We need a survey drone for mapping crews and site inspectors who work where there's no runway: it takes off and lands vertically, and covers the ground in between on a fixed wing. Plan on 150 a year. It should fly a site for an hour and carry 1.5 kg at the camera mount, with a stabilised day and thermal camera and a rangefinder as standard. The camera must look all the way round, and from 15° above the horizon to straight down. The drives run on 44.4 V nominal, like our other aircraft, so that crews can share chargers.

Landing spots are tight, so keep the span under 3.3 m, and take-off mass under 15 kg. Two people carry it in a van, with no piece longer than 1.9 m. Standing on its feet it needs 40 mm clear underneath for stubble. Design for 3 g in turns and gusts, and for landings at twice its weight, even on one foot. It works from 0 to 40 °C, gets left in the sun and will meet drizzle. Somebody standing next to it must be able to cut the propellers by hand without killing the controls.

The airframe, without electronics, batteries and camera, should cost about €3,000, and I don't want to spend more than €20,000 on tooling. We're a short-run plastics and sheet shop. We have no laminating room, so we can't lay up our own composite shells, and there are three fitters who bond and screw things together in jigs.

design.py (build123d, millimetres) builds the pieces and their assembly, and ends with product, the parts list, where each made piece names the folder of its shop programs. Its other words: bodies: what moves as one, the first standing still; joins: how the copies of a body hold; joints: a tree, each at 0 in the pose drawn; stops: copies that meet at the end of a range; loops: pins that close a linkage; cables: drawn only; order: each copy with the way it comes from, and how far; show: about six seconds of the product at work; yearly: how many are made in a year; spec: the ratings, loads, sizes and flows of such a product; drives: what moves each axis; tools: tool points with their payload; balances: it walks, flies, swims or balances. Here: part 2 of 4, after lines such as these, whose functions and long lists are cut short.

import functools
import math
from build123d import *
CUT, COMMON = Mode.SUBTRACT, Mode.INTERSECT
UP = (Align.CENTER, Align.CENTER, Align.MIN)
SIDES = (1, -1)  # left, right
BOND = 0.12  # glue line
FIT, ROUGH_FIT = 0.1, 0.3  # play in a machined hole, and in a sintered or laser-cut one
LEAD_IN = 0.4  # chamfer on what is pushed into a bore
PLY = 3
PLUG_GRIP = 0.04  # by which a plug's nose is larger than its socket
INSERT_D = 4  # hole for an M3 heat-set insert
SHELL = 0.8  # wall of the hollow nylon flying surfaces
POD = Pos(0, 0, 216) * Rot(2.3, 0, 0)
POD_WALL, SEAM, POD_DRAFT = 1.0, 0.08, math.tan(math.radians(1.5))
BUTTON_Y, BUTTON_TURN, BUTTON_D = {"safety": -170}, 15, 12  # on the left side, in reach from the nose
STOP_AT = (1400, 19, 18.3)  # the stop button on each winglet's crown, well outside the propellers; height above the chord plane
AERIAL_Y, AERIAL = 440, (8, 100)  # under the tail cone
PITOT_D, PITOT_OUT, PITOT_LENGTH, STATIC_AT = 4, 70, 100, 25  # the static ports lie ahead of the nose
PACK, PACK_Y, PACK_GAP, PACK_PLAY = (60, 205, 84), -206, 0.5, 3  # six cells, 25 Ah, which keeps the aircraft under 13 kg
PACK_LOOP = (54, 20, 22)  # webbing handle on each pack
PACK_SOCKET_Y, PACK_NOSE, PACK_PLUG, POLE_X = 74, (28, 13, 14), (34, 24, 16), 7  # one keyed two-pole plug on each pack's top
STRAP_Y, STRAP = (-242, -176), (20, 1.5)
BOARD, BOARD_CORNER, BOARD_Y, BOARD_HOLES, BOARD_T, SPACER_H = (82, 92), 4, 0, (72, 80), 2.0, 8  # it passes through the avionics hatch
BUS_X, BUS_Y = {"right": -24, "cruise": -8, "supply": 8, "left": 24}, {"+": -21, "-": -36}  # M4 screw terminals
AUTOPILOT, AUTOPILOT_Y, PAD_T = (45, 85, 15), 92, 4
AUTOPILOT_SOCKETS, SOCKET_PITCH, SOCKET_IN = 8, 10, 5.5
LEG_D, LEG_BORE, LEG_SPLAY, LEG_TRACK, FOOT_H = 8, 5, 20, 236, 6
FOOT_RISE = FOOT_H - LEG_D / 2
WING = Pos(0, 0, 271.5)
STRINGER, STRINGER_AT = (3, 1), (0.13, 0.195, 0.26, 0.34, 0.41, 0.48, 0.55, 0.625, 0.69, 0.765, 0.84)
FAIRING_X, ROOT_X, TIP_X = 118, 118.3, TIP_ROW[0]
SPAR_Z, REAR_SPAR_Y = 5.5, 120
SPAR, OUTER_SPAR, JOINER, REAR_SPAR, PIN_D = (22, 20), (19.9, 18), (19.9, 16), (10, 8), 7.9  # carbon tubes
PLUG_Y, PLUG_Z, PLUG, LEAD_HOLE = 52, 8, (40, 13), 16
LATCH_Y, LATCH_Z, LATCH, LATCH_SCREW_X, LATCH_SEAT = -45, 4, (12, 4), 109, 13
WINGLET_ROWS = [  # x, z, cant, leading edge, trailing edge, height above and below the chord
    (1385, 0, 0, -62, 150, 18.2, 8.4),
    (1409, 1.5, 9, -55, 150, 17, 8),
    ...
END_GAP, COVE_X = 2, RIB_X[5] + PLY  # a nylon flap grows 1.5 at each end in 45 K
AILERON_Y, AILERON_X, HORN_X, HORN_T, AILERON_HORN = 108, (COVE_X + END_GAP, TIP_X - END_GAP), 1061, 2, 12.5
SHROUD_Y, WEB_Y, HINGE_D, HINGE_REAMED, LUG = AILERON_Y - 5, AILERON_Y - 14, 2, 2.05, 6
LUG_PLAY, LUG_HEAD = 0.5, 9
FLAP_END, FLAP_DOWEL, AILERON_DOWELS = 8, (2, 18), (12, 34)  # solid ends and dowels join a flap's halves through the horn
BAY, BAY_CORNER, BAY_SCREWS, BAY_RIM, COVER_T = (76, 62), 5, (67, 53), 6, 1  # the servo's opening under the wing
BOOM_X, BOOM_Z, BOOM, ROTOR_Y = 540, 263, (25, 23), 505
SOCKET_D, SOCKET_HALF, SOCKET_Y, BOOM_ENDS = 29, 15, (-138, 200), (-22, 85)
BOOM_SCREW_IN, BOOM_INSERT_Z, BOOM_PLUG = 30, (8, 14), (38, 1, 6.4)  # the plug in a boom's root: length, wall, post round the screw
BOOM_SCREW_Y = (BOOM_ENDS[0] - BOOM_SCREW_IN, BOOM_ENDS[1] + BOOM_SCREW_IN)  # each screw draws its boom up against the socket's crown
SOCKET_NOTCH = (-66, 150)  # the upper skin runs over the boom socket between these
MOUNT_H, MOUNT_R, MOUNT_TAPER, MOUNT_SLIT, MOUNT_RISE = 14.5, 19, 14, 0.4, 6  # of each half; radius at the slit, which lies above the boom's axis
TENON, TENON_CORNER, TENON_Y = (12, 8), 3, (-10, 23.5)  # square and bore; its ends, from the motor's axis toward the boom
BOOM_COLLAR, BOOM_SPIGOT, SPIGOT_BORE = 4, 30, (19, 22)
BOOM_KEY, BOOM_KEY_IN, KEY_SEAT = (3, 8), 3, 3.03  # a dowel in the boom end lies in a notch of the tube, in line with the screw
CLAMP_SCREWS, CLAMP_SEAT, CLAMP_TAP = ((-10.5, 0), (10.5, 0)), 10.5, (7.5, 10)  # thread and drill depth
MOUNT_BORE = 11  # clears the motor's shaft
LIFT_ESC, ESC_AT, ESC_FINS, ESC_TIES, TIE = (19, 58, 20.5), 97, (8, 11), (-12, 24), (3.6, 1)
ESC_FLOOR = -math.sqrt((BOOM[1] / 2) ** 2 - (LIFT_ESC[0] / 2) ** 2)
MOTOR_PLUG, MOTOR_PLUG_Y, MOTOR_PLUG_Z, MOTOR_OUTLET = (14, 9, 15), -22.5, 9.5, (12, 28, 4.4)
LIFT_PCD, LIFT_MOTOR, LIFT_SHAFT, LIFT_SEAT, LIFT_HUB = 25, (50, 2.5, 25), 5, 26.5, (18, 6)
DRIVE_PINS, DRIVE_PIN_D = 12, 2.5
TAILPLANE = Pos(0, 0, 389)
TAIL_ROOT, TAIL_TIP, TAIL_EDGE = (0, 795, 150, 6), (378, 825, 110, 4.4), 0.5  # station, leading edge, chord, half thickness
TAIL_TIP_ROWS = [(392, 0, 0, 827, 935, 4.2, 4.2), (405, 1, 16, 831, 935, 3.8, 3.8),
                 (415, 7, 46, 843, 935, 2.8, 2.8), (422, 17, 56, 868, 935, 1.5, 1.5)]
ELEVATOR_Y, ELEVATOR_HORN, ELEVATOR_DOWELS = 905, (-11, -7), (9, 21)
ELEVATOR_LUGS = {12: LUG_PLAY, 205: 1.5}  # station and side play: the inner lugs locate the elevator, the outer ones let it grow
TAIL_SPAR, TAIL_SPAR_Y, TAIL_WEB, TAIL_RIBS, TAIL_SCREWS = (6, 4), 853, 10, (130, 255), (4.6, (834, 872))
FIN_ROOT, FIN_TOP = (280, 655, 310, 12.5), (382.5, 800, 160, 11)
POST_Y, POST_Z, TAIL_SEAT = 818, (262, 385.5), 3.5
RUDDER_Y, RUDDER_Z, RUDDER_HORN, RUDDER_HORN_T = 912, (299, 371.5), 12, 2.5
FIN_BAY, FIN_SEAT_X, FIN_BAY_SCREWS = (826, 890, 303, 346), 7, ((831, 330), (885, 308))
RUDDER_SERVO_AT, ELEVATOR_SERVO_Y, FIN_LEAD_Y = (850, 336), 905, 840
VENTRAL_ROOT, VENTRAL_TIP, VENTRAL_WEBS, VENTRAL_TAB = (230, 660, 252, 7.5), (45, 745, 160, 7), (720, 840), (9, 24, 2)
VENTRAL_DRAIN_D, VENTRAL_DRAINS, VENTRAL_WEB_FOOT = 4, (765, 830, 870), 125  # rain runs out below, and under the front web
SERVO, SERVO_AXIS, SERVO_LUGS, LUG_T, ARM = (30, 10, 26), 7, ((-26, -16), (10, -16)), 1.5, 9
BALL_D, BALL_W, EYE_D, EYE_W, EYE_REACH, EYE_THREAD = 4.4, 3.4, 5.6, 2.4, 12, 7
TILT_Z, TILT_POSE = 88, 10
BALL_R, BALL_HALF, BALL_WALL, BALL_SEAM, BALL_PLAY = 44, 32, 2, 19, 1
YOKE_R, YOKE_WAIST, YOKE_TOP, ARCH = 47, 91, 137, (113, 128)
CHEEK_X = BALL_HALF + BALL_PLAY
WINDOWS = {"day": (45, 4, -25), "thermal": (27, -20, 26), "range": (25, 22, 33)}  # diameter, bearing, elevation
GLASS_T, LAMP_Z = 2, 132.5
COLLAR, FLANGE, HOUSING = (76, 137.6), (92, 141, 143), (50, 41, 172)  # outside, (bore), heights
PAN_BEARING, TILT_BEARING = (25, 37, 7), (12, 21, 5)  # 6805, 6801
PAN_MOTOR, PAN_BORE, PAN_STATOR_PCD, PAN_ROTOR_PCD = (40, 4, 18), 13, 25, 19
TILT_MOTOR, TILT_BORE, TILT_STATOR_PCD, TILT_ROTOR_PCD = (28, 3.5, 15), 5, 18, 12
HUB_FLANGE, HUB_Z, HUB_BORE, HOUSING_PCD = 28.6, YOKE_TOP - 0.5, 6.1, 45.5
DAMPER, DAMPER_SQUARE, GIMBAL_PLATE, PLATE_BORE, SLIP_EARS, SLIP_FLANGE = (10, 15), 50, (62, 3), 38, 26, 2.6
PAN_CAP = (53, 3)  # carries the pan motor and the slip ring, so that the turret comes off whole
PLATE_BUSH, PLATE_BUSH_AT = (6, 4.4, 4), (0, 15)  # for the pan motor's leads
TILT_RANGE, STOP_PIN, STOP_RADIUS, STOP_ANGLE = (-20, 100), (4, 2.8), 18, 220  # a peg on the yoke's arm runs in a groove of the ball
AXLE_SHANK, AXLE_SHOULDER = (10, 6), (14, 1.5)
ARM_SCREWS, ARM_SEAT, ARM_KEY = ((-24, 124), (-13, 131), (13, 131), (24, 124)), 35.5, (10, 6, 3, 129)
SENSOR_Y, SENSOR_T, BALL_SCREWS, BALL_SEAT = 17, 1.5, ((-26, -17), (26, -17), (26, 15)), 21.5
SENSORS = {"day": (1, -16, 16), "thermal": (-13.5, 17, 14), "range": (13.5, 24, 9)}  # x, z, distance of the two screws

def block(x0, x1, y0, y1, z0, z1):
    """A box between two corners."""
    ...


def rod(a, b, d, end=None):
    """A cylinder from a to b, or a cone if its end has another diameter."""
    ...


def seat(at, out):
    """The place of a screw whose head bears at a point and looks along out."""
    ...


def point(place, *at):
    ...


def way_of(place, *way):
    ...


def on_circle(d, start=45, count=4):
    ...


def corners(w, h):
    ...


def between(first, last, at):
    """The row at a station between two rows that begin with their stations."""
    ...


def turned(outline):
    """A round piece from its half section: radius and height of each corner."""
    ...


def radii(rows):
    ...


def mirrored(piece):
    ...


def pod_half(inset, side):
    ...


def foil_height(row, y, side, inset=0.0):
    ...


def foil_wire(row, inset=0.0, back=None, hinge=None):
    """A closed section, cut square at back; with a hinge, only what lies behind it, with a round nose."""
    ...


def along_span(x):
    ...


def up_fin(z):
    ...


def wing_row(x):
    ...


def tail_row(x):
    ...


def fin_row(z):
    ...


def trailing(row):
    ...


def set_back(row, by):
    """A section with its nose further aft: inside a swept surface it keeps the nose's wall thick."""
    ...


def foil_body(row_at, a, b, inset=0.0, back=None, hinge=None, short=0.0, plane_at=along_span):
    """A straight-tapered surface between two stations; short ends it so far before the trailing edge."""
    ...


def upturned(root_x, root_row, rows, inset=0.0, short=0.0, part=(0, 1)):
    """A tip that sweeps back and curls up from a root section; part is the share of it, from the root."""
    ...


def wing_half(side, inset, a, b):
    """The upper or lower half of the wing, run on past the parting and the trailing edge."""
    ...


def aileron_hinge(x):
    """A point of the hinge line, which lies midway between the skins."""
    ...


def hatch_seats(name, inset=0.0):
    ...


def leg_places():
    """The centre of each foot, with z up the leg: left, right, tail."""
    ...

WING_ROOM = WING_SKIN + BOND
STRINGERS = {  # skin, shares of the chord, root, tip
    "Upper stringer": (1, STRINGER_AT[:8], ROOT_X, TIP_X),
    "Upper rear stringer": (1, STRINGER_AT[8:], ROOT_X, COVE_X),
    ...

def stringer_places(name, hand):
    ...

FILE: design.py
def make_wing_latch():
    """A tongue through the root rib, with its head behind it; one screw locks it in the fairing."""
    width, thick = LATCH
    neck = ROOT_X + PLY - LATCH_SCREW_X
    with BuildPart() as latch:
        with BuildSketch():
            SlotCenterPoint((neck / 2, 0), (0, 0), width)
            with Locations((neck + 4, 0)):
                RectangleRounded(8, 2 * width, 2)
            Circle(2, mode=CUT)
        extrude(amount=thick)
    return latch.part


@functools.cache
def make_left_boom_socket():
    """A rib as wide as the boom, with a socket for the front and the rear boom; the spar runs through it."""
    a, b, z = BOOM_X - SOCKET_HALF, BOOM_X + SOCKET_HALF, BOOM_Z - WING.position.Z
    bore_z = z - ROUGH_FIT / 2  # the boom lies against the bore's crown
    with BuildPart() as relief:  # room for the upper skin
        add(block(a - 1, b + 1, SOCKET_NOTCH[0] - BOND, SOCKET_NOTCH[1] + BOND, 1, 40))
        add([rod((x, y, 1), (x, y, 40), 3) for x in (a, b) for y in SOCKET_NOTCH])  # its routed corners are round
        add(wing_half(1, WING_ROOM, a - 2, b + 2), mode=CUT)
    with BuildPart() as sleeve:
        add(rod((BOOM_X, SOCKET_Y[0], z), (BOOM_X, SOCKET_Y[1], z), SOCKET_D))
        chamfer(sleeve.edges().filter_by(GeomType.CIRCLE), 8, 1)
    with BuildPart() as socket:
        add(foil_body(wing_row, a, b))
        add(relief.part, mode=CUT)
        add(sleeve.part)
        for end, mouth in zip(BOOM_ENDS, SOCKET_Y):
            add(rod((BOOM_X, end, bore_z), (BOOM_X, mouth, bore_z), BOOM[0] + ROUGH_FIT), mode=CUT)
        add(rod((BOOM_X, 18, z), (BOOM_X, BOOM_ENDS[1], z), BOOM[1] - 1), mode=CUT)
        add(rod((BOOM_X, BOOM_ENDS[0], z - 4.5), (BOOM_X, 18, z - 4.5), 12), mode=CUT)  # the front leads pass under the spar
        with BuildSketch(along_span(a)):
            with Locations((0, SPAR_Z)):
                Circle((SPAR[0] + ROUGH_FIT) / 2)
            with Locations((47, 7)):
                SlotOverall(58, 17)
            with Locations((-30, 11)):
                SlotOverall(26, 7)
        extrude(amount=b - a, mode=CUT)
        half = (STRINGER[1] + ROUGH_FIT) / 2
        with Locations([WING.inverse() * at for name, row in STRINGERS.items() if row[0] > 0 for at in stringer_places(name, 1)]):
            add(block(-2, STRINGER[0] + 0.15, -half, half, a - ROOT_X - 5, b - ROOT_X + 5), mode=CUT)
        for y in BOOM_SCREW_Y:
            for low, high, d in ((-30, z, 6.2), (-30, 30, 3.4), (BOOM_INSERT_Z[0], 30, INSERT_D)):
                add(rod((BOOM_X, y, low), (BOOM_X, y, high), d), mode=CUT)
    return socket.part


def make_right_boom_socket():
    return mirrored(make_left_boom_socket())


@functools.cache
def make_left_winglet():
    root, (x, y, top) = TIP_X + BOND, STOP_AT
    with BuildPart() as room:
        add(upturned(root, wing_row(root), WINGLET_ROWS, SHELL + 0.2, 18, (0.035, 0.65)))
        add(rod((x, y, top - 3.4), (x, y, 40), BUTTON_D + 8), mode=CUT)  # ledge for the stop button
    with BuildPart() as winglet:
        add(upturned(root, wing_row(root), WINGLET_ROWS))
        add(room.part, mode=CUT)
        add([rod((x, y, top - 10), (x, y, 40), BUTTON_D + 0.3), rod((x, y, top - 1.5 - BOND), (x, y, 40), BUTTON_D + 4.3)], mode=CUT)
        with BuildSketch(along_span(root)):
            with Locations((0, SPAR_Z)):
                Circle((OUTER_SPAR[0] + ROUGH_FIT) / 2)
            with Locations((52, 5)):
                SlotOverall(68, 13)
            with Locations((-33, 4)):
                SlotOverall(32, 13)
        extrude(amount=8, mode=CUT)
        add(rod(aileron_hinge(root - 1), aileron_hinge(root + 5), HINGE_D + ROUGH_FIT), mode=CUT)
    return winglet.part


def make_right_winglet():
    return mirrored(make_left_winglet())


def flap_dowels(row, hinge, behind):
    """Places midway between the skins, so far behind the hinge."""
    return [(hinge + d, sum(foil_height(row, hinge + d, side) for side in (1, -1)) / 2) for d in behind]


def control_surface(row_at, a, b, hinge, axis, horn_at=None, dowels=(), notches=(), bore=HINGE_D + ROUGH_FIT, plane_at=along_span):
    """A hollow flap between two stations. Its end at the horn is solid and takes the dowels; notches: station and width, each with a solid bearing beside it."""
    strip = lambda at, width, back: plane_at(at) * block(hinge - 20, back, -20, 30, -width / 2, width / 2)
    with BuildPart() as room:
        add(foil_body(row_at, a + (FLAP_END if horn_at == a else 4), b - (FLAP_END if horn_at == b else 4), SHELL, None, hinge, 11, plane_at))
        for at, width in notches:
            add(strip(at, width + 9, hinge + LUG), mode=CUT)
    with BuildPart() as flap:
        add(foil_body(row_at, a, b, hinge=hinge, plane_at=plane_at))
        add(room.part, mode=CUT)
        for at, width in notches:
            add(strip(at, width, hinge + LUG / 2 + 1.2), mode=CUT)
        add(rod(axis(a - 1), axis(b + 1), bore), mode=CUT)
        if dowels:
            with BuildSketch(plane_at(horn_at)):
                with Locations(*dowels):
                    Circle((FLAP_DOWEL[0] + 0.2) / 2)
                with Locations(tuple(sum(v) / 2 for v in zip(*dowels))):  # lets the powder out
                    Circle(2.1)
            extrude(amount=FLAP_END + 1, both=True, mode=CUT)
    return flap.part


AILERON_DOWEL_AT = flap_dowels(wing_row(HORN_X), AILERON_Y, AILERON_DOWELS)
ELEVATOR_DOWEL_AT = flap_dowels(tail_row(0), ELEVATOR_Y, ELEVATOR_DOWELS)


@functools.cache
def make_left_inner_aileron():
    end, notch = HORN_X - HORN_T / 2, HORN_T + 2 * LUG_PLAY
    return control_surface(wing_row, AILERON_X[0], end, AILERON_Y, aileron_hinge, end, AILERON_DOWEL_AT, [(end, 2 * notch)])


@functools.cache
def make_left_outer_aileron():
    start = HORN_X + HORN_T / 2
    return control_surface(wing_row, start, AILERON_X[1], AILERON_Y, aileron_hinge, start, AILERON_DOWEL_AT)


def make_right_inner_aileron():
    return mirrored(make_left_inner_aileron())


def make_right_outer_aileron():
    return mirrored(make_left_outer_aileron())


def horn(row, pin, eye, dowels, rake=0):
    """The middle rib of a flap, between its two halves, with the arm for the rod and a reamed bearing."""
    with BuildPart() as plate:
        with BuildSketch():
            add(Face(foil_wire(row, back=trailing(row) - 2, hinge=pin[0])))
            SlotCenterPoint(((pin[0] + rake + eye[0]) / 2, (pin[1] + eye[1]) / 2), eye, 5.4)
            with Locations(pin, *dowels):
                Circle(HINGE_REAMED / 2, mode=CUT)
            with Locations(eye):
                Circle(1, mode=CUT)
        extrude(amount=HORN_T)
    return plate.part


AILERON_PIN = (AILERON_Y, aileron_hinge(HORN_X).Z)
AILERON_EYE = (AILERON_Y, AILERON_PIN[1] - AILERON_HORN)
ELEVATOR_PIN = (ELEVATOR_Y, 0)
ELEVATOR_EYE = (ELEVATOR_Y + ELEVATOR_HORN[0], ELEVATOR_HORN[1])


def make_aileron_horn():
    return horn(wing_row(HORN_X), AILERON_PIN, AILERON_EYE, AILERON_DOWEL_AT, 10)


def make_bay_surround():
    """Bonded inside the lower skin round an opening; the cover is screwed to it."""
    with BuildPart() as surround:
        with BuildSketch():
            RectangleRounded(BAY[0] + 2 * BAY_RIM, BAY[1] + 2 * BAY_RIM, BAY_CORNER + BAY_RIM)
            RectangleRounded(BAY[0] - 8, BAY[1] - 10, 3, mode=CUT)
        extrude(amount=3.5)
        with Locations(corners(*BAY_SCREWS)):
            Cylinder(3.2, 7, align=UP)
            Cylinder(0.85, 7, align=UP, mode=CUT)
    return surround.part


def make_servo_cover():
    lugs = [point(SERVO_ON_COVER, x, 0, z) for x, z in SERVO_LUGS]
    with BuildPart() as cover:
        with BuildSketch():
            RectangleRounded(*BAY, BAY_CORNER)
            with Locations(corners(*BAY_SCREWS) + [(p.X, p.Y) for p in lugs]):
                Circle(1.25, mode=CUT)
            with Locations((-2.6, 12.5)):
                RectangleRounded(9, 29, 1.4, mode=CUT)
        extrude(amount=COVER_T)
    return cover.part


def mount_radius(z):
    return MOUNT_R + z * math.tan(math.radians(MOUNT_TAPER))


GROOVE_WIDTH = TENON[0] + FIT
CLAMP_POINT = CLAMP_TAP[1] + 1.25 * math.tan(math.radians(20))
CLAMP_THREAD = [(0, 0), (3, 0), (3, CLAMP_TAP[0]), (2.5, CLAMP_TAP[0]), (2.5, CLAMP_TAP[1]), (0, CLAMP_POINT)]
CLAMP_BORE = [(0, -MOUNT_H), (6, -MOUNT_H), (6, -CLAMP_SEAT), (3.4, -CLAMP_SEAT), (3.4, 0), (0, 0)]


def mount_half(side):
    """Half of a conical motor mount. Two screws draw the halves onto the flats of the boom's tenon; the motor's four, M3 on a 25 circle, pass through both."""
    bottom, top = sorted((side * MOUNT_SLIT / 2, side * MOUNT_H))
    with BuildPart() as half:
        with Locations((0, 0, bottom)):
            Cone(mount_radius(bottom), mount_radius(top), top - bottom, align=UP)
        with BuildSketch():  # the groove
            SlotCenterPoint((0, TENON_Y[1]), (0, TENON_Y[0]), GROOVE_WIDTH)
        extrude(amount=side * TENON[0] / 2, mode=CUT)
        with BuildSketch():
            Circle(MOUNT_BORE / 2)
            with Locations(on_circle(LIFT_PCD)):
                Circle(1.7)
        extrude(amount=side * MOUNT_H, mode=CUT)
        with Locations(*CLAMP_SCREWS):
            add(turned(radii(CLAMP_THREAD if side > 0 else CLAMP_BORE)), mode=CUT)
    return half.part


TENON_LENGTH, SPIGOT_END = TENON_Y[1] - TENON_Y[0], -BOOM_COLLAR - BOOM_SPIGOT
SPIGOT_OUTSIDE = [(BOOM[1] - FIT - 2 * LEAD_IN, SPIGOT_END), (BOOM[1] - FIT, SPIGOT_END + LEAD_IN), (BOOM[1] - FIT, -BOOM_COLLAR), (BOOM[0], -BOOM_COLLAR)]
SPIGOT_POINT = SPIGOT_END + SPIGOT_BORE[1] + SPIGOT_BORE[0] / 2 * math.tan(math.radians(20))


KEY_Z, KEY_FLOOR = -BOOM_COLLAR - BOOM_KEY_IN, BOOM_KEY[1] - BOOM[0] / 2 + 1


def make_boom_end():
    """Bonded into a boom; its square tenon stands off centre, toward x, and sets the motor upright."""
    d, depth = SPIGOT_BORE
    with BuildPart() as end:
        add(turned(radii([(0, SPIGOT_POINT), (d, SPIGOT_END + depth), (d, SPIGOT_END), *SPIGOT_OUTSIDE, (BOOM[0], 0), (0, 0)])))
        with BuildSketch():
            with Locations((MOUNT_RISE, 0)):
                RectangleRounded(TENON[0], TENON[0], TENON_CORNER)
        extrude(amount=TENON_LENGTH)
        chamfer(end.edges().group_by(Axis.Z)[-1], LEAD_IN)
        add(rod((MOUNT_RISE, 0, SPIGOT_END + depth - 2), (MOUNT_RISE, 0, TENON_LENGTH), TENON[1]), mode=CUT)
        add(rod((-BOOM[0] / 2, 0, KEY_Z), (KEY_FLOOR, 0, KEY_Z), KEY_SEAT), mode=CUT)
    return end.part


def make_boom_plug():
    """Bonded into a boom's root. Its post backs the tube under the screw and keeps the leads off the thread; they pass on both sides."""
    length, wall, post = BOOM_PLUG
    d = BOOM[1] - 0.2
    with BuildPart() as plug:
        Cylinder(d / 2, length, align=UP)
        chamfer(plug.edges().sort_by(Axis.Z)[-1], LEAD_IN / 2)
        with BuildPart(mode=CUT):
            Cylinder(d / 2 - wall, length, align=UP)
            add(rod((-d, 0, BOOM_SCREW_IN), (d, 0, BOOM_SCREW_IN), post), mode=CUT)
        add(rod((-d, 0, BOOM_SCREW_IN), (d, 0, BOOM_SCREW_IN), 3.3), mode=CUT)
    return plug.part


def make_wide_mount():
    return mount_half(1)


def make_narrow_mount():
    return mount_half(-1)


# ======== Tail pieces

def elevator_hinge(x):
    return Vector(x, ELEVATOR_Y, 0)


def rudder_hinge(z):
    return Vector(0, RUDDER_Y, z)


def cove(row_at, axis, a, b, hinge):
    """The hollow in which a flap's round nose turns."""
    return rod(axis(a), axis(b), *(2 * (foil_height(row_at(at), hinge, 1) + 0.6) for at in (a, b)))


@functools.cache
def make_left_tailplane():
    tip, (screw_x, screw_y), pad_z = TAIL_TIP[0], TAIL_SCREWS, FIN_TOP[0] - TAILPLANE.position.Z
    with BuildPart() as room:
        for a, b in zip((12, *TAIL_RIBS), (*TAIL_RIBS, tip - 1)):
            ends = [along_span(x) * foil_wire(tail_row(x), SHELL, ELEVATOR_Y - 6.5, tail_row(x)[0] + 4) for x in (a + 1, b - 1)]
            add(Solid.make_loft(ends, True))
        add(block(0, tip, TAIL_SPAR_Y - TAIL_WEB / 2, TAIL_SPAR_Y + TAIL_WEB / 2, -10, 10), mode=CUT)  # the spar is bonded all along this web
    with BuildPart() as tailplane:
        add(foil_body(tail_row, 0, tip, back=ELEVATOR_Y - 3.3))
        with BuildPart():  # the pad that stands on the fin
            extrude(Face(up_fin(pad_z) * foil_wire(fin_row(FIN_TOP[0]), back=ELEVATOR_Y - 5)), -pad_z - 1, dir=(0, 0, 1))
            split(bisect_by=Plane.YZ)
        add(cove(tail_row, elevator_hinge, -1, tip + 1, ELEVATOR_Y), mode=CUT)
        add(room.part, mode=CUT)
        for x in ELEVATOR_LUGS:
            with BuildSketch(along_span(x)):
                with Locations((ELEVATOR_Y - 2.2, 0)):
                    SlotCenterToCenter(4.4, 4.8)
            extrude(amount=PLY / 2, both=True)
        add(rod((-1, TAIL_SPAR_Y, 0), (tip + 1, TAIL_SPAR_Y, 0), TAIL_SPAR[0] + ROUGH_FIT), mode=CUT)
        add(rod(elevator_hinge(0), elevator_hinge(tip), HINGE_D + ROUGH_FIT), mode=CUT)
        with BuildSketch(along_span(20)):  # lets the powder out
            with Locations((TAIL_SPAR_Y + 20, 0)):
                SlotOverall(22, 4.6)
            with Locations((TAIL_SPAR_Y - 11.5, 0)):
                SlotOverall(10, 3.6)
        extrude(amount=tip, mode=CUT)
        add(block(-1, 6.6, ELEVATOR_Y - 19, ELEVATOR_Y, pad_z - 1, 2.4), mode=CUT)  # room for the horn
        add(rod((0, *ELEVATOR_EYE), (20, *ELEVATOR_EYE), 5), mode=CUT)  # for the driver
        add(rod((0, POST_Y, pad_z - 1), (0, POST_Y, POST_Z[1] - TAILPLANE.position.Z + 0.5), LEG_D + ROUGH_FIT), mode=CUT)
        for y in screw_y:
            add([rod((screw_x, y, pad_z - 1), (screw_x, y, 9), 3.4), rod((screw_x, y, TAIL_SEAT), (screw_x, y, 9), 6.2)], mode=CUT)
    return tailplane.part


def make_right_tailplane():
    return mirrored(make_left_tailplane())


@functools.cache
def make_left_tail_tip():
    root = TAIL_TIP[0] + BOND
    with BuildPart() as tip:
        add(upturned(root, tail_row(root), TAIL_TIP_ROWS))
        add(rod((root - 1, TAIL_SPAR_Y, 0), (root + 12, TAIL_SPAR_Y, 0), TAIL_SPAR[0] + ROUGH_FIT), mode=CUT)
        add(rod(elevator_hinge(root - 1), elevator_hinge(root + 6), HINGE_D + ROUGH_FIT), mode=CUT)
    return tip.part


def make_right_tail_tip():
    return mirrored(make_left_tail_tip())


def make_elevator_half():
    """Turned over, the same piece serves the right side."""
    notches = [(x, PLY + 2 * play) for x, play in ELEVATOR_LUGS.items()]
    return control_surface(tail_row, HORN_T / 2, TAIL_TIP[0] - END_GAP, ELEVATOR_Y, elevator_hinge, HORN_T / 2, ELEVATOR_DOWEL_AT, notches)


def make_elevator_horn():
    return horn(tail_row(0), ELEVATOR_PIN, ELEVATOR_EYE, ELEVATOR_DOWEL_AT)


@functools.cache
def fin_body():
    return foil_body(fin_row, FIN_ROOT[0], FIN_TOP[0], plane_at=up_fin)


def rudder_rod_slot():
    y, z = RUDDER_SERVO_AT
    return block(0, 20, y - 11, RUDDER_Y - 14, z - 2.8, z + BALL_W + 2.2)


def make_fin():
    """Hollow, open below; carries the rudder's servo, and the elevator's rod runs up inside it."""
    top, (front, back, bottom, brow), (low, high) = FIN_TOP[0], FIN_BAY, RUDDER_Z
    eye = point(TAILPLANE, 0, *ELEVATOR_EYE)
    with BuildPart() as room:
        add(foil_body(lambda z: set_back(fin_row(z), 1.5), FIN_ROOT[0] - 1, top - 8, 1, RUDDER_Y - 9, plane_at=up_fin))
        add(rod((0, POST_Y, 270), (0, POST_Y, top), LEG_D + 3), mode=CUT)
        add(block(-20, 20, POST_Y - 0.6, POST_Y + 0.6, 270, top), mode=CUT)  # web beside the post
        add(block(FIN_SEAT_X - 1.5, 20, front - 2, back + 2, bottom - 2, brow + 2), mode=CUT)  # ledge for the cover
        add([rod((-20, y, z), (20, y, z), 6) for y, z in FIN_BAY_SCREWS], mode=CUT)
    with BuildPart() as fin:
        add(fin_body())
        add(room.part, mode=CUT)
        add(POD * pod_half(-BOND, 1), mode=CUT)
        add(block(-20, 20, RUDDER_Y - 5, 1000, low - 0.5, high + 0.5), mode=CUT)
        add(cove(fin_row, rudder_hinge, low - 0.5, high + 0.5, RUDDER_Y), mode=CUT)
        add([block(-20, 20, RUDDER_Y + 5, 1000, high, top), block(-20, 20, ELEVATOR_Y - 5, 1000, high + 6, top)], mode=CUT)  # the elevator swings here
        add(rod(rudder_hinge(low - 5), rudder_hinge(top), HINGE_D + ROUGH_FIT), mode=CUT)
        add(rod((0, POST_Y, 270), (0, POST_Y, top), LEG_D + ROUGH_FIT), mode=CUT)
        add(block(-2.4, 6.6, eye.Y - 7, eye.Y + 8, top - 12, top), mode=CUT)
        add(rod((0, eye.Y, eye.Z), (20, eye.Y, eye.Z), 5), mode=CUT)  # for the driver
        add(block(FIN_SEAT_X, 20, front, back, bottom, brow), mode=CUT)
        add(block(0, 20, front + 9.5, back - 9, bottom + 2, brow - 2), mode=CUT)
        add([rudder_rod_slot(), block(0, 20, RUDDER_Y - 7.5, RUDDER_Y, RUDDER_SERVO_AT[1] - 3.2, RUDDER_SERVO_AT[1] + 0.7)], mode=CUT)
        add([rod((-1, y, z), (20, y, z), 1.7) for y, z in FIN_BAY_SCREWS], mode=CUT)
        add([rod((s * TAIL_SCREWS[0], y, top - 9), (s * TAIL_SCREWS[0], y, top), 4) for s in SIDES for y in TAIL_SCREWS[1]], mode=CUT)
    return fin.part


FIN_COVER_SEAT = FIN_SEAT_X + 1.2


def make_fin_cover():
    front, back, bottom, brow = FIN_BAY
    lugs = [point(servo_places()["rudder"], x, 0, z) for x, z in SERVO_LUGS]
    with BuildPart() as cover:
        add(block(FIN_SEAT_X, 20, front + 0.3, back - 0.3, bottom + 0.3, brow - 0.3))
        add(fin_body(), mode=COMMON)
        add(rudder_rod_slot(), mode=CUT)
        for y, z in (*FIN_BAY_SCREWS, *((p.Y, p.Z) for p in lugs)):
            add([rod((0, y, z), (20, y, z), 2.4), rod((FIN_COVER_SEAT, y, z), (20, y, z), 4.8)], mode=CUT)
    return cover.part


def make_rudder():
    low, high = RUDDER_Z
    z = RUDDER_SERVO_AT[1]
    with BuildPart() as rudder:
        add(control_surface(fin_row, low, high, RUDDER_Y, rudder_hinge, bore=HINGE_REAMED, plane_at=up_fin))
        with BuildSketch(Plane.XY.offset(z)):  # horn
            with Locations((RUDDER_HORN - 3, RUDDER_Y)):
                SlotCenterToCenter(6, 5.6)
            with Locations((RUDDER_HORN, RUDDER_Y)):
                Circle(1.1, mode=CUT)
        extrude(amount=-RUDDER_HORN_T)
        add(rod((0, RUDDER_Y + 8, low - 1), (0, RUDDER_Y + 8, high + 1), 5), mode=CUT)  # lets the powder out
    return rudder.part


def ventral_row(z):
    front, chord, half = between(VENTRAL_ROOT, VENTRAL_TIP, z)
    return front, chord, half, half, TAIL_EDGE


def make_ventral_fin():
    """Hollow, open above and drained below. It slides up the tail leg, and the tail hatch's rear screw holds its tab."""
    top, bottom, leg, (width, length, thick) = VENTRAL_ROOT[0], VENTRAL_TIP[0], leg_places()[2].position.Y, VENTRAL_TAB
    front_screw, rear_screw = (POD * at for at in hatch_seats("tail"))
    with BuildPart() as room:
        rows = {z: ventral_row(z) for z in (bottom + 1.5, top + 1)}
        add(Solid.make_loft([up_fin(z) * foil_wire(row, SHELL, trailing(row) - 16, row[0] + 5) for z, row in rows.items()], True))
        add(rod((0, leg, 0), (0, leg, top + 2), LEG_D + 2.3), mode=CUT)
        webs = zip((leg, *VENTRAL_WEBS), (0, VENTRAL_WEB_FOOT, 0))
        add([block(-20, 20, y - SHELL / 2, y + SHELL / 2, foot, top + 2) for y, foot in webs], mode=CUT)
    with BuildPart() as fin:
        add(foil_body(ventral_row, bottom, top, plane_at=up_fin))
        add(room.part, mode=CUT)
        with Locations([(0, y, bottom) for y in VENTRAL_DRAINS]):
            Cylinder(VENTRAL_DRAIN_D / 2, 4, mode=CUT)
        add(POD * pod_half(-0.3, -1), mode=CUT)
        with BuildSketch(Plane(rear_screw * Pos(0, 0, 0.03))):
            SlotCenterPoint((0, (width - length) / 2), (0, 0), width)
            Circle(1.7, mode=CUT)
        extrude(amount=thick)
        add([rod((0, leg, 0), (0, leg, top), LEG_D + ROUGH_FIT), front_screw * rod((0, 0, -1), (0, 0, 2.2), 7)], mode=CUT)
    return fin.part


# ======== Gimbal pieces

def window_place(name):
    """The middle of a window's outer face, looking out, on the flat that it cuts from the ball."""
    d, bearing, elevation = WINDOWS[name]
    out = way_of(Rot(0, 0, bearing) * Rot(-elevation, 0, 0), 0, -1, 0)
    return seat(out * math.sqrt(BALL_R ** 2 - (d / 2 + 0.4) ** 2), out)


def ball_body(inset):
    with BuildPart() as ball:
        Sphere(BALL_R - inset, rotation=(0, 90, 0))
        Box(2 * (BALL_HALF - inset), 3 * BALL_R, 3 * BALL_R, mode=COMMON)
    return ball.part


ROTOR_X = CHEEK_X - TILT_MOTOR[2]
BEARING_X = -CHEEK_X + AXLE_SHOULDER[1]
BALL_SEAT_D = TILT_BEARING[1] + 0.03  # the bearing is bonded in


def stop_groove(width):
    """The way of the yoke's peg over the ball's side, from one end of the tilt to the other."""
    with BuildSketch() as groove:
        with BuildLine():
            way = CenterArc((0, 0), STOP_RADIUS, STOP_ANGLE - TILT_RANGE[1], TILT_RANGE[1] - TILT_RANGE[0])
        SlotArc(way, width)
    return along_span(-BALL_HALF) * groove.sketch


def make_ball_housing():
    bore, outside, width = TILT_BEARING
    with BuildPart() as room:
        add(ball_body(BALL_WALL))
        add(rod((ROTOR_X - 2, 0, 0), (BALL_R, 0, 0), TILT_MOTOR[0] + 4.4), mode=CUT)
        add(rod((-BALL_R, 0, 0), (BEARING_X + width + 1.2, 0, 0), outside + 5), mode=CUT)
        extrude(stop_groove(STOP_PIN[0] + 3.6), STOP_PIN[1] + 0.8, dir=(1, 0, 0), mode=CUT)
        for name, (d, *_) in WINDOWS.items():
            add(window_place(name) * rod((0, 0, -GLASS_T - 1.4), (0, 0, 12), d + 6), mode=CUT)
        for x, z in BALL_SCREWS:
            add(block(x - math.copysign(3, x), math.copysign(BALL_R, x), SENSOR_Y - 7, SENSOR_Y, z - 3, z + 3), mode=CUT)
    with BuildPart() as housing:
        add(ball_body(0))
        add(room.part, mode=CUT)
        split(bisect_by=Plane.XZ.offset(-BALL_SEAM))
        for name, (d, *_) in WINDOWS.items():
            for diameter, depth in ((d + 1.6, 0), (d + 0.2, GLASS_T), (d - 4, GLASS_T + 3)):
                add(window_place(name) * rod((0, 0, -depth), (0, 0, 10), diameter), mode=CUT)
        extrude(stop_groove(STOP_PIN[0] + 0.8), STOP_PIN[1] - BALL_PLAY + 0.5, dir=(1, 0, 0), mode=CUT)
        add(rod((ROTOR_X, 0, 0), (BALL_R, 0, 0), TILT_MOTOR[0] + 1.2), mode=CUT)
        with BuildSketch(along_span(ROTOR_X)):
            Circle(TILT_BORE / 2)
            with Locations(on_circle(TILT_ROTOR_PCD)):
                Circle(1.1)
        extrude(amount=-3, mode=CUT)
        add([rod((-BALL_R, 0, 0), (BEARING_X + width, 0, 0), BALL_SEAT_D), rod((-BALL_R, 0, 0), (0, 0, 0), outside - 2.4)], mode=CUT)
        add([rod((x, SENSOR_Y - 6, z), (x, SENSOR_Y, z), 1.7) for x, z in BALL_SCREWS], mode=CUT)
    return housing.part

def make_ball_cover():
    """Its three screws also hold the sensor plate."""
    with BuildPart() as cover:
        add(ball_body(0))
        split(bisect_by=Plane.XZ.offset(-BALL_SEAM - SEAM), keep=Keep.BOTTOM)
        add(ball_body(BALL_WALL), mode=CUT)
        with BuildPart():
            add([rod((x, SENSOR_Y + SENSOR_T, z), (x, BALL_R, z), 7) for x, z in BALL_SCREWS])
            add(ball_body(0.5), mode=COMMON)
        for x, z in BALL_SCREWS:
            add([rod((x, 0, z), (x, BALL_R, z), 2.4), rod((x, BALL_SEAT, z), (x, BALL_R, z), 4.8)], mode=CUT)
    return cover.part


SENSOR_SCREWS = [(x + s * apart / 2, z) for x, z, apart in SENSORS.values() for s in SIDES]


def make_sensor_plate():
    with BuildPart() as plate:
        with BuildSketch():
            Circle(36.5)
            Rectangle(2 * (BALL_HALF - BALL_WALL) - 1, 80, mode=COMMON)
            with Locations(*BALL_SCREWS, *SENSOR_SCREWS):
                Circle(1.2, mode=CUT)
            with Locations((10, 5)):
                SlotOverall(14, 7, mode=CUT)
        extrude(amount=SENSOR_T)
    return plate.part


def yoke_body():
    """A round head that runs out in a half ball, less the ball's room and the arch."""
    with BuildPart() as body:
        with BuildSketch(Plane.XZ):
            with BuildLine():
                Polyline((YOKE_R, YOKE_WAIST), (YOKE_R, YOKE_TOP - 1), (YOKE_R - 1, YOKE_TOP), (0, YOKE_TOP), (0, YOKE_WAIST - YOKE_R))
                RadiusArc((0, YOKE_WAIST - YOKE_R), (YOKE_R, YOKE_WAIST), -YOKE_R)
            make_face()
        revolve()
        with BuildSketch(Plane.XZ):
            with BuildLine():
                Polyline((-CHEEK_X, ARCH[0]), (-CHEEK_X, 0), (CHEEK_X, 0), (CHEEK_X, ARCH[0]))
                ThreePointArc((CHEEK_X, ARCH[0]), (0, ARCH[1]), (-CHEEK_X, ARCH[0]))
            make_face()
        extrude(amount=2 * YOKE_R, both=True, mode=CUT)
        add(Pos(0, 0, TILT_Z) * ball_body(-BALL_PLAY), mode=CUT)
    return body.part


HUB_SEAT, TILT_SEAT, AXLE_SEAT, DUCT_X = YOKE_TOP - 2.5, CHEEK_X + 5, CHEEK_X + 9, CHEEK_X + 4


def make_yoke():
    width, height, depth, key_z = ARM_KEY
    with BuildPart() as yoke:
        add(yoke_body())
        split(bisect_by=along_span(-CHEEK_X))
        add(rod((0, 0, HUB_Z), (0, 0, YOKE_TOP), HUB_FLANGE + 0.2), mode=CUT)
        for x, y in on_circle(PAN_ROTOR_PCD):
            add([rod((x, y, TILT_Z), (x, y, YOKE_TOP), 2.8), rod((x, y, TILT_Z), (x, y, HUB_SEAT), 5)], mode=CUT)
        # the leads run in a groove from the hub, down the cheek and into the tilt motor's shaft; another groove serves the lamp
        add([block(-3, DUCT_X, -2.7, 2.7, YOKE_TOP - 3.4, YOKE_TOP), block(-1.5, 1.5, -YOKE_R + 5, 0, YOKE_TOP - 3, YOKE_TOP)], mode=CUT)
        add([rod((DUCT_X, 0, TILT_Z), (DUCT_X, 0, YOKE_TOP), 6), rod((0, 0, TILT_Z), (DUCT_X + 3, 0, TILT_Z), 8)], mode=CUT)
        add([rod((0, -YOKE_R - 1, LAMP_Z), (0, -YOKE_R + 9, LAMP_Z), 4.1)], mode=CUT)
        for y, z in on_circle(TILT_STATOR_PCD):
            add([rod((0, y, TILT_Z + z), (YOKE_R, y, TILT_Z + z), 2.3), rod((TILT_SEAT, y, TILT_Z + z), (YOKE_R, y, TILT_Z + z), 4.4)], mode=CUT)
        add([rod((-CHEEK_X, y, z), (-CHEEK_X + 8, y, z), 1.7) for y, z in ARM_SCREWS], mode=CUT)
        add(block(-CHEEK_X, -CHEEK_X + depth + 0.5, -width / 2 - 0.15, width / 2 + 0.15, key_z - height / 2 - 0.15, key_z + height / 2 + 0.15), mode=CUT)
    return yoke.part


def make_yoke_arm():
    """The cheek that unscrews to free the ball."""
    width, height, depth, key_z = ARM_KEY
    with BuildPart() as arm:
        add(yoke_body())
        split(bisect_by=along_span(-CHEEK_X), keep=Keep.BOTTOM)
        add(block(-CHEEK_X - 1, -CHEEK_X + depth, -width / 2, width / 2, key_z - height / 2, key_z + height / 2))
        with BuildSketch(along_span(-CHEEK_X)):  # the tilt's stop
            with Locations([(y, TILT_Z + z) for y, z in on_circle(2 * STOP_RADIUS, STOP_ANGLE, 1)]):
                Circle(STOP_PIN[0] / 2)
        extrude(amount=STOP_PIN[1])
        add(rod((0, 0, TILT_Z), (-CHEEK_X - AXLE_SHANK[1] - 0.2, 0, TILT_Z), AXLE_SHANK[0] + 0.2), mode=CUT)
        add([rod((0, 0, TILT_Z), (-YOKE_R - 1, 0, TILT_Z), 3.4), rod((-AXLE_SEAT, 0, TILT_Z), (-YOKE_R - 1, 0, TILT_Z), 6.4)], mode=CUT)
        for y, z in ARM_SCREWS:
            add([rod((0, y, z), (-YOKE_R, y, z), 2.4), rod((-ARM_SEAT, y, z), (-YOKE_R, y, z), 4.8)], mode=CUT)
    return arm.part


HUB_SEAT_D, AXLE_SEAT_D = PAN_BEARING[0] + 0.01, TILT_BEARING[0] + 0.01  # m5
# The pan motor's own bearings set the turret's height. The 6805's outer ring slides in its seat, and is bonded once the motor is screwed down.
HOUSING_SEAT_D, BEARING_FLOAT = PAN_BEARING[1] + 0.03, 0.4
# Outsides of the turned pieces, as diameter and height, from the free end toward the largest diameter
AXLE_JOURNAL = [(AXLE_SEAT_D - 2 * LEAD_IN, AXLE_SHOULDER[1] + TILT_BEARING[2]), (AXLE_SEAT_D, AXLE_SHOULDER[1] + TILT_BEARING[2] - LEAD_IN),
                (AXLE_SEAT_D, AXLE_SHOULDER[1]), (AXLE_SHOULDER[0], AXLE_SHOULDER[1])]
AXLE_END = [(AXLE_SHANK[0] - 2 * LEAD_IN, -AXLE_SHANK[1]), (AXLE_SHANK[0], LEAD_IN - AXLE_SHANK[1]), (AXLE_SHANK[0], 0), (AXLE_SHOULDER[0], 0)]
ROTOR_Z = HOUSING[2] - PAN_MOTOR[2]
HUB_OUTSIDE = [(PAN_BORE - FIT - 2 * LEAD_IN, ROTOR_Z + 1.2), (PAN_BORE - FIT, ROTOR_Z + 1.2 - LEAD_IN), (PAN_BORE - FIT, ROTOR_Z),
               (HUB_SEAT_D - 2 * LEAD_IN, ROTOR_Z), (HUB_SEAT_D, ROTOR_Z - LEAD_IN), (HUB_SEAT_D, FLANGE[1]), (HUB_FLANGE, FLANGE[1])]
BEARING_TOP = FLANGE[1] + PAN_BEARING[2] + BEARING_FLOAT
HOUSING_TOP = [(HOUSING[0] - 2 * LEAD_IN, HOUSING[2]), (HOUSING[0], HOUSING[2] - LEAD_IN), (HOUSING[0], FLANGE[2]), (FLANGE[0], FLANGE[2])]
HOUSING_BOTTOM = [(COLLAR[0], COLLAR[1]), (COLLAR[0], FLANGE[1]), (FLANGE[0], FLANGE[1])]
# Bores of the pan housing, from each mouth to the shoulder between them
MOTOR_BORE = [(HOUSING[1], HOUSING[2]), (HOUSING[1], BEARING_TOP + 2), (PAN_BEARING[1] - 2.4, BEARING_TOP + 2)]
BEARING_BORE = [(COLLAR[0] - 5, COLLAR[1]), (COLLAR[0] - 5, FLANGE[1]), (HOUSING_SEAT_D + 2 * LEAD_IN, FLANGE[1]), (HOUSING_SEAT_D, FLANGE[1] + LEAD_IN),
                (HOUSING_SEAT_D, BEARING_TOP), (PAN_BEARING[1] - 2.4, BEARING_TOP)]
HOUSING_TAP = 9


def make_tilt_axle():
    return turned([*radii(AXLE_END), *radii(reversed(AXLE_JOURNAL)), (1.5, AXLE_JOURNAL[0][1]), (1.5, AXLE_END[0][1])])


def make_pan_hub():
    with BuildPart() as hub:
        add(turned([(HUB_BORE / 2, HUB_Z), (HUB_FLANGE / 2, HUB_Z), *radii(reversed(HUB_OUTSIDE)), (HUB_BORE / 2, HUB_OUTSIDE[0][1])]))
        with Locations([(x, y, HUB_Z) for x, y in on_circle(PAN_ROTOR_PCD)]):
            Cylinder(1.4, ROTOR_Z - HUB_Z, align=UP, mode=CUT)
    return hub.part


def make_pan_housing():
    with BuildPart() as housing:
        add(turned(radii([*HOUSING_BOTTOM, *reversed(HOUSING_TOP), *MOTOR_BORE, *reversed(BEARING_BORE)])))
        with Locations([(x, y, HOUSING[2] - HOUSING_TAP) for x, y in on_circle(HOUSING_PCD, 0, 8)]):
            Cylinder(1.25, HOUSING_TAP, align=UP, mode=CUT)
    return housing.part


def make_pan_cap():
    d, thick = PAN_CAP
    with BuildPart() as cap:
        with BuildSketch():
            Circle(d / 2)
            Circle(PAN_BORE / 2, mode=CUT)
            with Locations(on_circle(PAN_STATOR_PCD) + on_circle(HOUSING_PCD, 0, 8)):
                Circle(1.4, mode=CUT)
            with Locations(on_circle(SLIP_EARS, 0, 2)):
                Circle(1, mode=CUT)
            with Locations(PLATE_BUSH_AT):
                Circle(PLATE_BUSH[0] / 2, mode=CUT)
        extrude(amount=thick)
    return cap.part


def make_gimbal_plate():
    """Stands on the dampers. The turret hangs on it by four screws, with its plugs through the middle; the cap's screw heads clock it."""
    side, thick = GIMBAL_PLATE
    with BuildPart() as plate:
        with BuildSketch():
            RectangleRounded(side, side, 6)
            Circle(PLATE_BORE / 2, mode=CUT)
            with PolarLocations(HOUSING_PCD / 2 - 3, 4):
                SlotCenterToCenter(6, 5.2, mode=CUT)
            with Locations(on_circle(HOUSING_PCD)):
                Circle(1.4, mode=CUT)
            with Locations(corners(DAMPER_SQUARE, DAMPER_SQUARE)):
                Circle(1.7, mode=CUT)
        extrude(amount=thick)
    return plate.part


def make_power_board():
    with BuildPart() as board:
        with BuildSketch():
            RectangleRounded(*BOARD, BOARD_CORNER)
            with Locations(corners(*BOARD_HOLES)):
                Circle(1.6, mode=CUT)
            with Locations([(x, y) for x in BUS_X.values() for y in BUS_Y.values()]):  # under the terminals' screws
                Circle(2.15, mode=CUT)
        extrude(amount=BOARD_T)
    return board.part


def make_autopilot_pad():
    """Keeps the rotors' vibration from the autopilot."""
    with BuildPart() as pad:
        with BuildSketch():
            RectangleRounded(AUTOPILOT[0], AUTOPILOT[1], 3)
            RectangleRounded(AUTOPILOT[0] - 20, AUTOPILOT[1] - 24, 3, mode=CUT)
        extrude(amount=PAD_T)
    return pad.part


# ======== Bought parts

HEADS = {("ISO4762", 2): (3.8, 2), ("ISO4762", 2.5): (4.5, 2.5), ("ISO4762", 3): (5.5, 3), ("ISO4762", 4): (7, 4),
         ("ISO7380", 2.5): (4.7, 1.4), ("ISO7380", 3): (5.7, 1.65), ("ISO7045", 2): (4, 1.6), ("TAPPING", 2.2): (4.2, 1.8)}
NUTS = {("ISO4032", 2): (4, 1.6, 0), ("ISO4032", 3): (5.5, 2.4, 0), ("ISO7040", 5): (8, 4.7, 1.5), ("ISO7040", 8): (13, 6.8, 2.4)}


@functools.cache
def make_screw(standard, d, length):
    across, high = HEADS[standard, d]
    with BuildPart() as screw:
        Cylinder(across / 2, high, align=UP)
        fillet(screw.edges().sort_by(Axis.Z)[-1], high * (0.1 if standard == "ISO4762" else 0.7))
        with BuildSketch(Plane.XY.offset(high)):
            if standard in ("ISO4762", "ISO7380"):
                RegularPolygon(0.4 * d, 6)
            else:
                Rectangle(d * 0.85, d / 4)
                Rectangle(d / 4, d * 0.85)
        extrude(amount=-high / 2, mode=CUT)
        add(rod((0, 0, 0), (0, 0, -length), d))
    return screw.part


def make_nut(standard, d):
    flats, high, collar = NUTS[standard, d]
    with BuildPart() as nut:
        with BuildSketch():
            RegularPolygon(flats / 2, 6, major_radius=False)
        extrude(amount=high)
        if collar:
            Cone(0.47 * flats, 0.42 * flats, high + collar, align=UP)
        Cylinder(d / 2, high + collar, align=UP, mode=CUT)
    return nut.part


def make_tube(outside, bore, length, start=0):
    """Carbon tube and rod, washers, inserts and bearing rings."""
    with BuildPart() as tube:
        with BuildSketch(Plane.XY.offset(start)):
            Circle(outside / 2)
            if bore:
                Circle(bore / 2, mode=CUT)
        extrude(amount=length)
    return tube.part


def make_spigot(outside, bore, length, cone):
    """The joiner or an incidence pin, with a lead-in at both ends; cone: its depth and its length."""
    r, (deep, long) = outside / 2, cone
    return turned([(bore / 2, 0), (r - deep, 0), (r, long), (r, length - long), (r - deep, length), (bore / 2, length)])


def make_boom(k):
    """The front or the rear boom, with x up. The tube's supplier cuts the screw's hole, the controller's window and the key's notch in one set-up."""
    length = BOOM_LENGTHS[k]
    with BuildPart() as boom:
        add(make_tube(*BOOM, length))
        add(rod((-BOOM[0], 0, BOOM_SCREW_IN), (BOOM[0], 0, BOOM_SCREW_IN), 3 + FIT), mode=CUT)
        with BuildSketch(Plane.YZ):
            with Locations((0, length + BOOM_COLLAR + TENON_Y[1] - ESC_AT)):
                RectangleRounded(LIFT_ESC[0] + 0.4, LIFT_ESC[1] + 4, 2)
        extrude(amount=BOOM[0], mode=CUT)
        with BuildSketch(Plane.YZ):
            SlotCenterPoint((0, length), (0, length - BOOM_KEY_IN - 0.5), BOOM_KEY[0] + 0.05)
        extrude(amount=-BOOM[0], mode=CUT)
    return boom.part


def keyed(width, high, tight=0.0):
    """The outline of a plug's nose: one end is round and one square, so that it goes in one way only."""
    with BuildSketch() as nose:
        SlotOverall(width + tight, high + tight)
        Rectangle((width + tight) / 2, high + tight, align=(Align.MIN, Align.CENTER))
    return nose.sketch


def make_pack():
    """With a keyed two-pole socket and a webbing handle on its top."""
    (width, band, high), top = PACK_LOOP, PACK[2]
    with BuildPart() as pack:
        add(make_case(*PACK, 4))
        extrude(Pos(0, PACK_SOCKET_Y, top) * keyed(*PACK_NOSE[:2]), PACK_NOSE[2] + 1, dir=(0, 0, -1), mode=CUT)
        with BuildSketch(Plane.XZ):
            with Locations((0, top)):
                RectangleRounded(width, 2 * high, 16)
                RectangleRounded(width - 2 * STRAP[1], 2 * (high - STRAP[1]), 16 - STRAP[1], mode=CUT)
        extrude(amount=band / 2, both=True)
    return pack.part


def make_pack_plug():
    """Both poles in one shroud, with its leads toward +y."""
    with BuildPart() as plug:
        add(make_case(*PACK_PLUG, 4))
        extrude(keyed(*PACK_NOSE[:2], PLUG_GRIP), PACK_NOSE[2], dir=(0, 0, -1))
        chamfer(plug.edges().group_by(Axis.Z)[0], 1)
    return plug.part


def make_bearing_ring(size, outer):
    bore, outside, width = size
    race = bore + 0.32 * (outside - bore)
    return make_tube(outside, race + 0.5, width) if outer else make_tube(race, bore, width)


def make_case(width, length, height, radius=2):
    """A cased electronic unit or a battery pack, standing on z = 0."""
    with BuildPart() as case:
        Box(width, length, height, align=UP)
        fillet(case.edges().filter_by(Axis.Z), radius)
        chamfer(case.edges().group_by(Axis.Z)[-1], min(radius, height / 2) / 2)
    return case.part


def make_controller(width, length, height):
    """A unit with fins along its back."""
    with BuildPart() as controller:
        add(make_case(width, length, height))
        with Locations((0, 0, height)):
            with GridLocations(4, 0, int(width / 4) - 1, 1):
                Box(2, length, 10, mode=CUT)
    return controller.part


def make_radio(width, length, height):
    """With a fan let into its fins."""
    with BuildPart() as radio:
        add(make_controller(width, length, height))
        with Locations((0, 0, height - 6)):
            Cylinder(width / 2 - 2, 6, align=UP, mode=CUT)
            Cylinder(width / 6, 5, align=UP)
    return radio.part


def make_lift_controller():
    """Potted, with fins across its back and the motor's socket at the end toward -y."""
    (width, length, height), (deep, count) = LIFT_ESC, ESC_FINS
    with BuildPart() as controller:
        Box(width, length, height, align=UP)
        with Locations((0, 6.5, height)):
            with GridLocations(0, 4, 1, count):
                Box(width, 2.4, 2 * deep, mode=CUT)
        extrude(Pos(0, MOTOR_PLUG_Y, MOTOR_PLUG_Z) * keyed(*MOTOR_PLUG[:2]), height, mode=CUT)
    return controller.part


def make_motor_plug():
    with BuildPart() as plug:
        extrude(keyed(*MOTOR_PLUG[:2], PLUG_GRIP), MOTOR_PLUG[2])
        chamfer(plug.edges().group_by(Axis.Z)[0], LEAD_IN)
    return plug.part


def make_tie():
    """A cable tie round a boom and its controller."""
    (band, thick), r, top = TIE, BOOM[0] / 2, Vector(LIFT_ESC[0] / 2, ESC_FLOOR + LIFT_ESC[2])
    turn = math.atan2(top.Y, top.X) - math.acos(r / top.length)
    x, z = r * math.cos(turn), r * math.sin(turn)
    with BuildPart() as tie:
        with BuildSketch(Plane.XZ):
            with BuildLine():
                Polyline((x, z), top, (-top.X, top.Y), (-x, z))
                ThreePointArc((-x, z), (0, -r), (x, z))
            inside = make_face()
            offset(amount=thick)
            add(inside, mode=CUT)
        extrude(amount=band / 2, both=True)
    return tie.part


def make_pitot():
    """A pitot-static probe with its tip at z = 0, four static ports, and a nipple for each hose."""
    with BuildPart() as probe:
        add(turned([(0.75, 0), (1.2, 0), (PITOT_D / 2, 3), (PITOT_D / 2, PITOT_LENGTH), (3.5, PITOT_LENGTH), (3.5, PITOT_LENGTH + 8), (0, PITOT_LENGTH + 8),
                    (0, PITOT_LENGTH), (0.75, PITOT_LENGTH)]))
        add([rod((s * 2.1, 0, PITOT_LENGTH + 8), (s * 2.1, 0, PITOT_LENGTH + 15), 2.4) for s in SIDES])
        add([rod((x, y, STATIC_AT), (2 * x, 2 * y, STATIC_AT), 0.8) for x, y in on_circle(PITOT_D - 1.2)], mode=CUT)
    return probe.part


def make_aerial():
    """A whip on a flange, with its socket through the skin; z points out."""
    r, length = AERIAL[0] / 2, AERIAL[1]
    return turned([(0, -8), (r, -8), (r, 0), (r + 5, 0), (r + 5, 2), (r, 5), (r - 1, length - 2), (r - 2, length), (0, length)])


def make_socketed(width, length, height, sockets):
    """A unit with a row of keyed sockets along each long side of its top."""
    with BuildPart() as unit:
        add(make_case(width, length, height))
        with Locations((0, 0, height)):
            with GridLocations(width - 2 * SOCKET_IN, SOCKET_PITCH, 2, sockets):
                Box(4.5, 8, 7, mode=CUT)
    return unit.part


def make_compass():
    with BuildPart() as puck:
        Cylinder(25, 14, align=UP)
        fillet(puck.edges().sort_by(Axis.Z)[-1], 6)
    return puck.part


def make_stator(size, shaft, pcd, screw, depth, crown, base=None):
    """The fixed part of an outrunner: base with four tapped holes, and a core of twelve teeth."""
    d, foot, high = size
    with BuildPart() as stator:
        Cone((base or d - 1) / 2, (d - 2) / 2, foot, align=UP)
        with BuildSketch(Plane.XY.offset(foot)):
            Circle(d / 2 - 3)
            with PolarLocations(d / 2 - 3, 12):
                Rectangle(3, 1.2, mode=CUT)
        extrude(amount=high - foot - crown - 0.5)
        Cylinder((shaft + FIT) / 2, high, align=UP, mode=CUT)
        Cylinder(shaft / 2 + 1.3, 2, align=UP, mode=CUT)
        with Locations(on_circle(pcd)):
            Cylinder(screw / 2, depth, align=UP, mode=CUT)
    return stator.part


def bell(size, shaft, crown):
    """The turning part of an outrunner, with its shaft and the shaft's clip."""
    d, foot, high = size
    return turned([(0, 0.8), (shaft / 2 + 1, 0.8), (shaft / 2 + 1, 1.9), (shaft / 2, 1.9), (shaft / 2, high - crown), (d / 2 - 2.6, high - crown),
                   (d / 2 - 2.6, foot + 0.4), (d / 2 - 1.2, foot + 0.4), (d / 2, foot + 1.6), (d / 2, high - 1), (d / 2 - 1, high), (0, high)])


def make_propeller_bell(size, shaft, seat_z, hub, stud):
    """With cooling windows, a seat with two drive pins, and a threaded shaft."""
    d, _, high = size
    with BuildPart() as rotor:
        add(bell(size, shaft, 3))
        with Locations((0, 0, high - 3)):
            with PolarLocations(0.31 * d, 6):
                Cylinder(0.09 * d, 3, align=UP, mode=CUT)
        add([rod((0, 0, high - 1), (0, 0, seat_z - 2), 0.6 * hub[0]), rod((0, 0, seat_z - 2), (0, 0, seat_z), hub[0] - 2)])
        add(rod((0, 0, seat_z), (0, 0, seat_z + hub[1] + stud), shaft))
        with Locations([(x, y, seat_z) for x, y in on_circle(DRIVE_PINS + shaft - LIFT_SHAFT, 0, 2)]):
            Cylinder(DRIVE_PIN_D / 2, 3, align=UP)
    return rotor.part


def make_lift_stator():
    """Its leads leave at the rim, toward the boom."""
    width, reach, high = MOTOR_OUTLET
    with BuildPart() as stator:
        add(make_stator(LIFT_MOTOR, LIFT_SHAFT, LIFT_PCD, 3, 7.5, 3, 30))
        add([block(-width / 2, width / 2, 13, reach, 0.2, LIFT_MOTOR[1]), block(-width / 2, width / 2, LIFT_MOTOR[0] / 2 + 0.6, reach, 0.2, high)])
    return stator.part


def make_gimbal_bell(size, bore, pcd, screw, crown):
    """With a hollow shaft and four tapped holes."""
    with BuildPart() as rotor:
        add(bell(size, bore + 2, crown))
        Cylinder(bore / 2, size[2], align=UP, mode=CUT)
        with Locations([(x, y, size[2] - crown + 0.5) for x, y in on_circle(pcd)]):
            Cylinder(screw / 2, crown, align=UP, mode=CUT)
    return rotor.part


def make_propeller(rows, hub, shaft, hand):
    """Two twisted blades along y; hand 1 lifts when it turns anticlockwise seen from above."""
    d, high = hub
    wires = []
    for radius, chord, pitch, thick in rows:
        section = foil_wire((-0.3 * chord, chord, 0.7 * thick, 0.3 * thick, 0.2))
        centre = Vector(-hand * 0.15 * chord, radius, max(high / 2, high - 0.7 * thick - 0.5))
        back = Vector(hand * math.cos(math.radians(pitch)), 0, -math.sin(math.radians(pitch)))
        wires.append(Plane(centre, x_dir=back, z_dir=(0, -hand, 0)) * section)
    blade = Solid.make_loft(wires)
    with BuildPart() as propeller:
        Cylinder(d / 2, high, align=UP)
        with PolarLocations(0, 2):
            add(blade)
        Cylinder((shaft + FIT) / 2, high + 1, align=UP, mode=CUT)
        with Locations(on_circle(DRIVE_PINS + shaft - LIFT_SHAFT, 0, 2)):
            Cylinder((DRIVE_PIN_D + FIT) / 2, high + 1, align=UP, mode=CUT)
    return propeller.part


def make_servo_case():
    """Its output lies on z, with the arm's outer face at z = 0; the lugs are flush with the side at +y."""
    length, thick, high = SERVO
    with BuildPart() as case:
        add(block(SERVO_AXIS - length, SERVO_AXIS, -thick / 2, thick / 2, -3 - high, -3))
        fillet(case.edges().filter_by(Axis.Y), 1)
        with BuildSketch(Plane.XZ.offset(-thick / 2)):
            SlotCenterPoint(tuple(sum(v) / 2 for v in zip(*SERVO_LUGS)), SERVO_LUGS[0], 6)
            with Locations(*SERVO_LUGS):
                Circle(1.1, mode=CUT)
        extrude(amount=LUG_T)
        add([rod((0, 0, -9), (0, 0, 0), 4.1), rod((0, 0, -11.2), (0, 0, -8.9), 6.4)], mode=CUT)
    return case.part


def make_servo_arm():
    with BuildPart() as arm:
        with BuildSketch():
            Circle(3.2)
            SlotCenterPoint((ARM / 2, 0), (ARM, 0), 4.6)
            with Locations((ARM, 0)):
                Circle(1, mode=CUT)
        extrude(amount=-2)
        add([rod((0, 0, -9), (0, 0, -1), 4), rod((0, 0, -11), (0, 0, -9), 6)])
    return arm.part


def make_link_ball():
    with BuildPart() as ball:
        with Locations((0, 0, BALL_W / 2)):
            Sphere(BALL_D / 2)
        Cylinder(BALL_D, BALL_W, align=UP, mode=COMMON)
        Cylinder(1.02, BALL_W, align=UP, mode=CUT)
    return ball.part


def make_link_eye():
    """Its shank points along x."""
    with BuildPart() as eye:
        Cylinder(EYE_D / 2, EYE_W)
        add(rod((0, 0, 0), (EYE_REACH, 0, 0), EYE_W - 0.2, 3.2))
        Sphere(BALL_D / 2 + 0.03, mode=CUT)
        add(rod((EYE_REACH - EYE_THREAD, 0, 0), (EYE_REACH, 0, 0), 2), mode=CUT)
    return eye.part


def make_foot():
    radius = LEG_D / 2
    with BuildPart() as foot:
        Sphere(radius)
        Cylinder(radius, FOOT_RISE, align=UP)
        add(rod((0, 0, 0), (0, 0, FOOT_H + 8), LEG_BORE))
        add(make_tube(LEG_D + 2, LEG_BORE, 10, FOOT_RISE), mode=CUT)
    return foot.part


def make_damper():
    """A silicone bobbin with an M3 stud below and an M3 thread above."""
    r, high = DAMPER[0] / 2, DAMPER[1]
    return turned([(0, -8), (1.5, -8), (1.5, 0), (r, 0), (r, 2), (r - 1.2, high / 2), (r, high - 2), (r, high), (1.5, high), (1.5, high - 5), (0, high - 5)])


def make_spacer():
    with BuildPart() as spacer:
        with BuildSketch():
            RegularPolygon(2.75, 6, major_radius=False)
            Circle(1.5, mode=CUT)
        extrude(amount=SPACER_H)
    return spacer.part


def make_strap():
    width, thick = STRAP
    inside = (2 * PACK[0] + PACK_GAP, PACK[2] + PLY)
    with BuildPart() as strap:
        with BuildSketch(Plane.XZ):
            with Locations((0, inside[1] / 2)):
                RectangleRounded(inside[0] + 2 * thick, inside[1] + 2 * thick, thick)
                Rectangle(*inside, mode=CUT)
        extrude(amount=width / 2, both=True)
    return strap.part


def make_connector(plug):
    """A self-aligning wing connector; its mating face is z = 0, and the plug's nose points to -z."""
    width, high = PLUG
    with BuildPart() as connector:
        Box(width, high, 12, align=UP)
        play = 0.4 if plug else 0
        extrude(keyed(width - 6 - play, high - 4 - play), -6 if plug else 7, mode=Mode.ADD if plug else CUT)
    return connector.part


def make_button():
    """Flush; its flange is bonded inside the shell, and z points out."""
    r = BUTTON_D / 2
    return turned([(0, -14), (r, -14), (r, -1.5), (r + 2, -1.5), (r + 2, 0), (r, 0), (r, 1.8), (r - 1.5, 1.8), (r - 1.5, 1.4), (0, 1.4)])


def make_stop_button():
    """Flush; it goes in from above, and its flange is bonded in the winglet's recess."""
    r = BUTTON_D / 2
    return turned([(0, -14), (r, -14), (r, -1.5), (r + 2, -1.5), (r + 2, 0), (r - 1.5, 0), (r - 1.5, -0.4), (0, -0.4)])
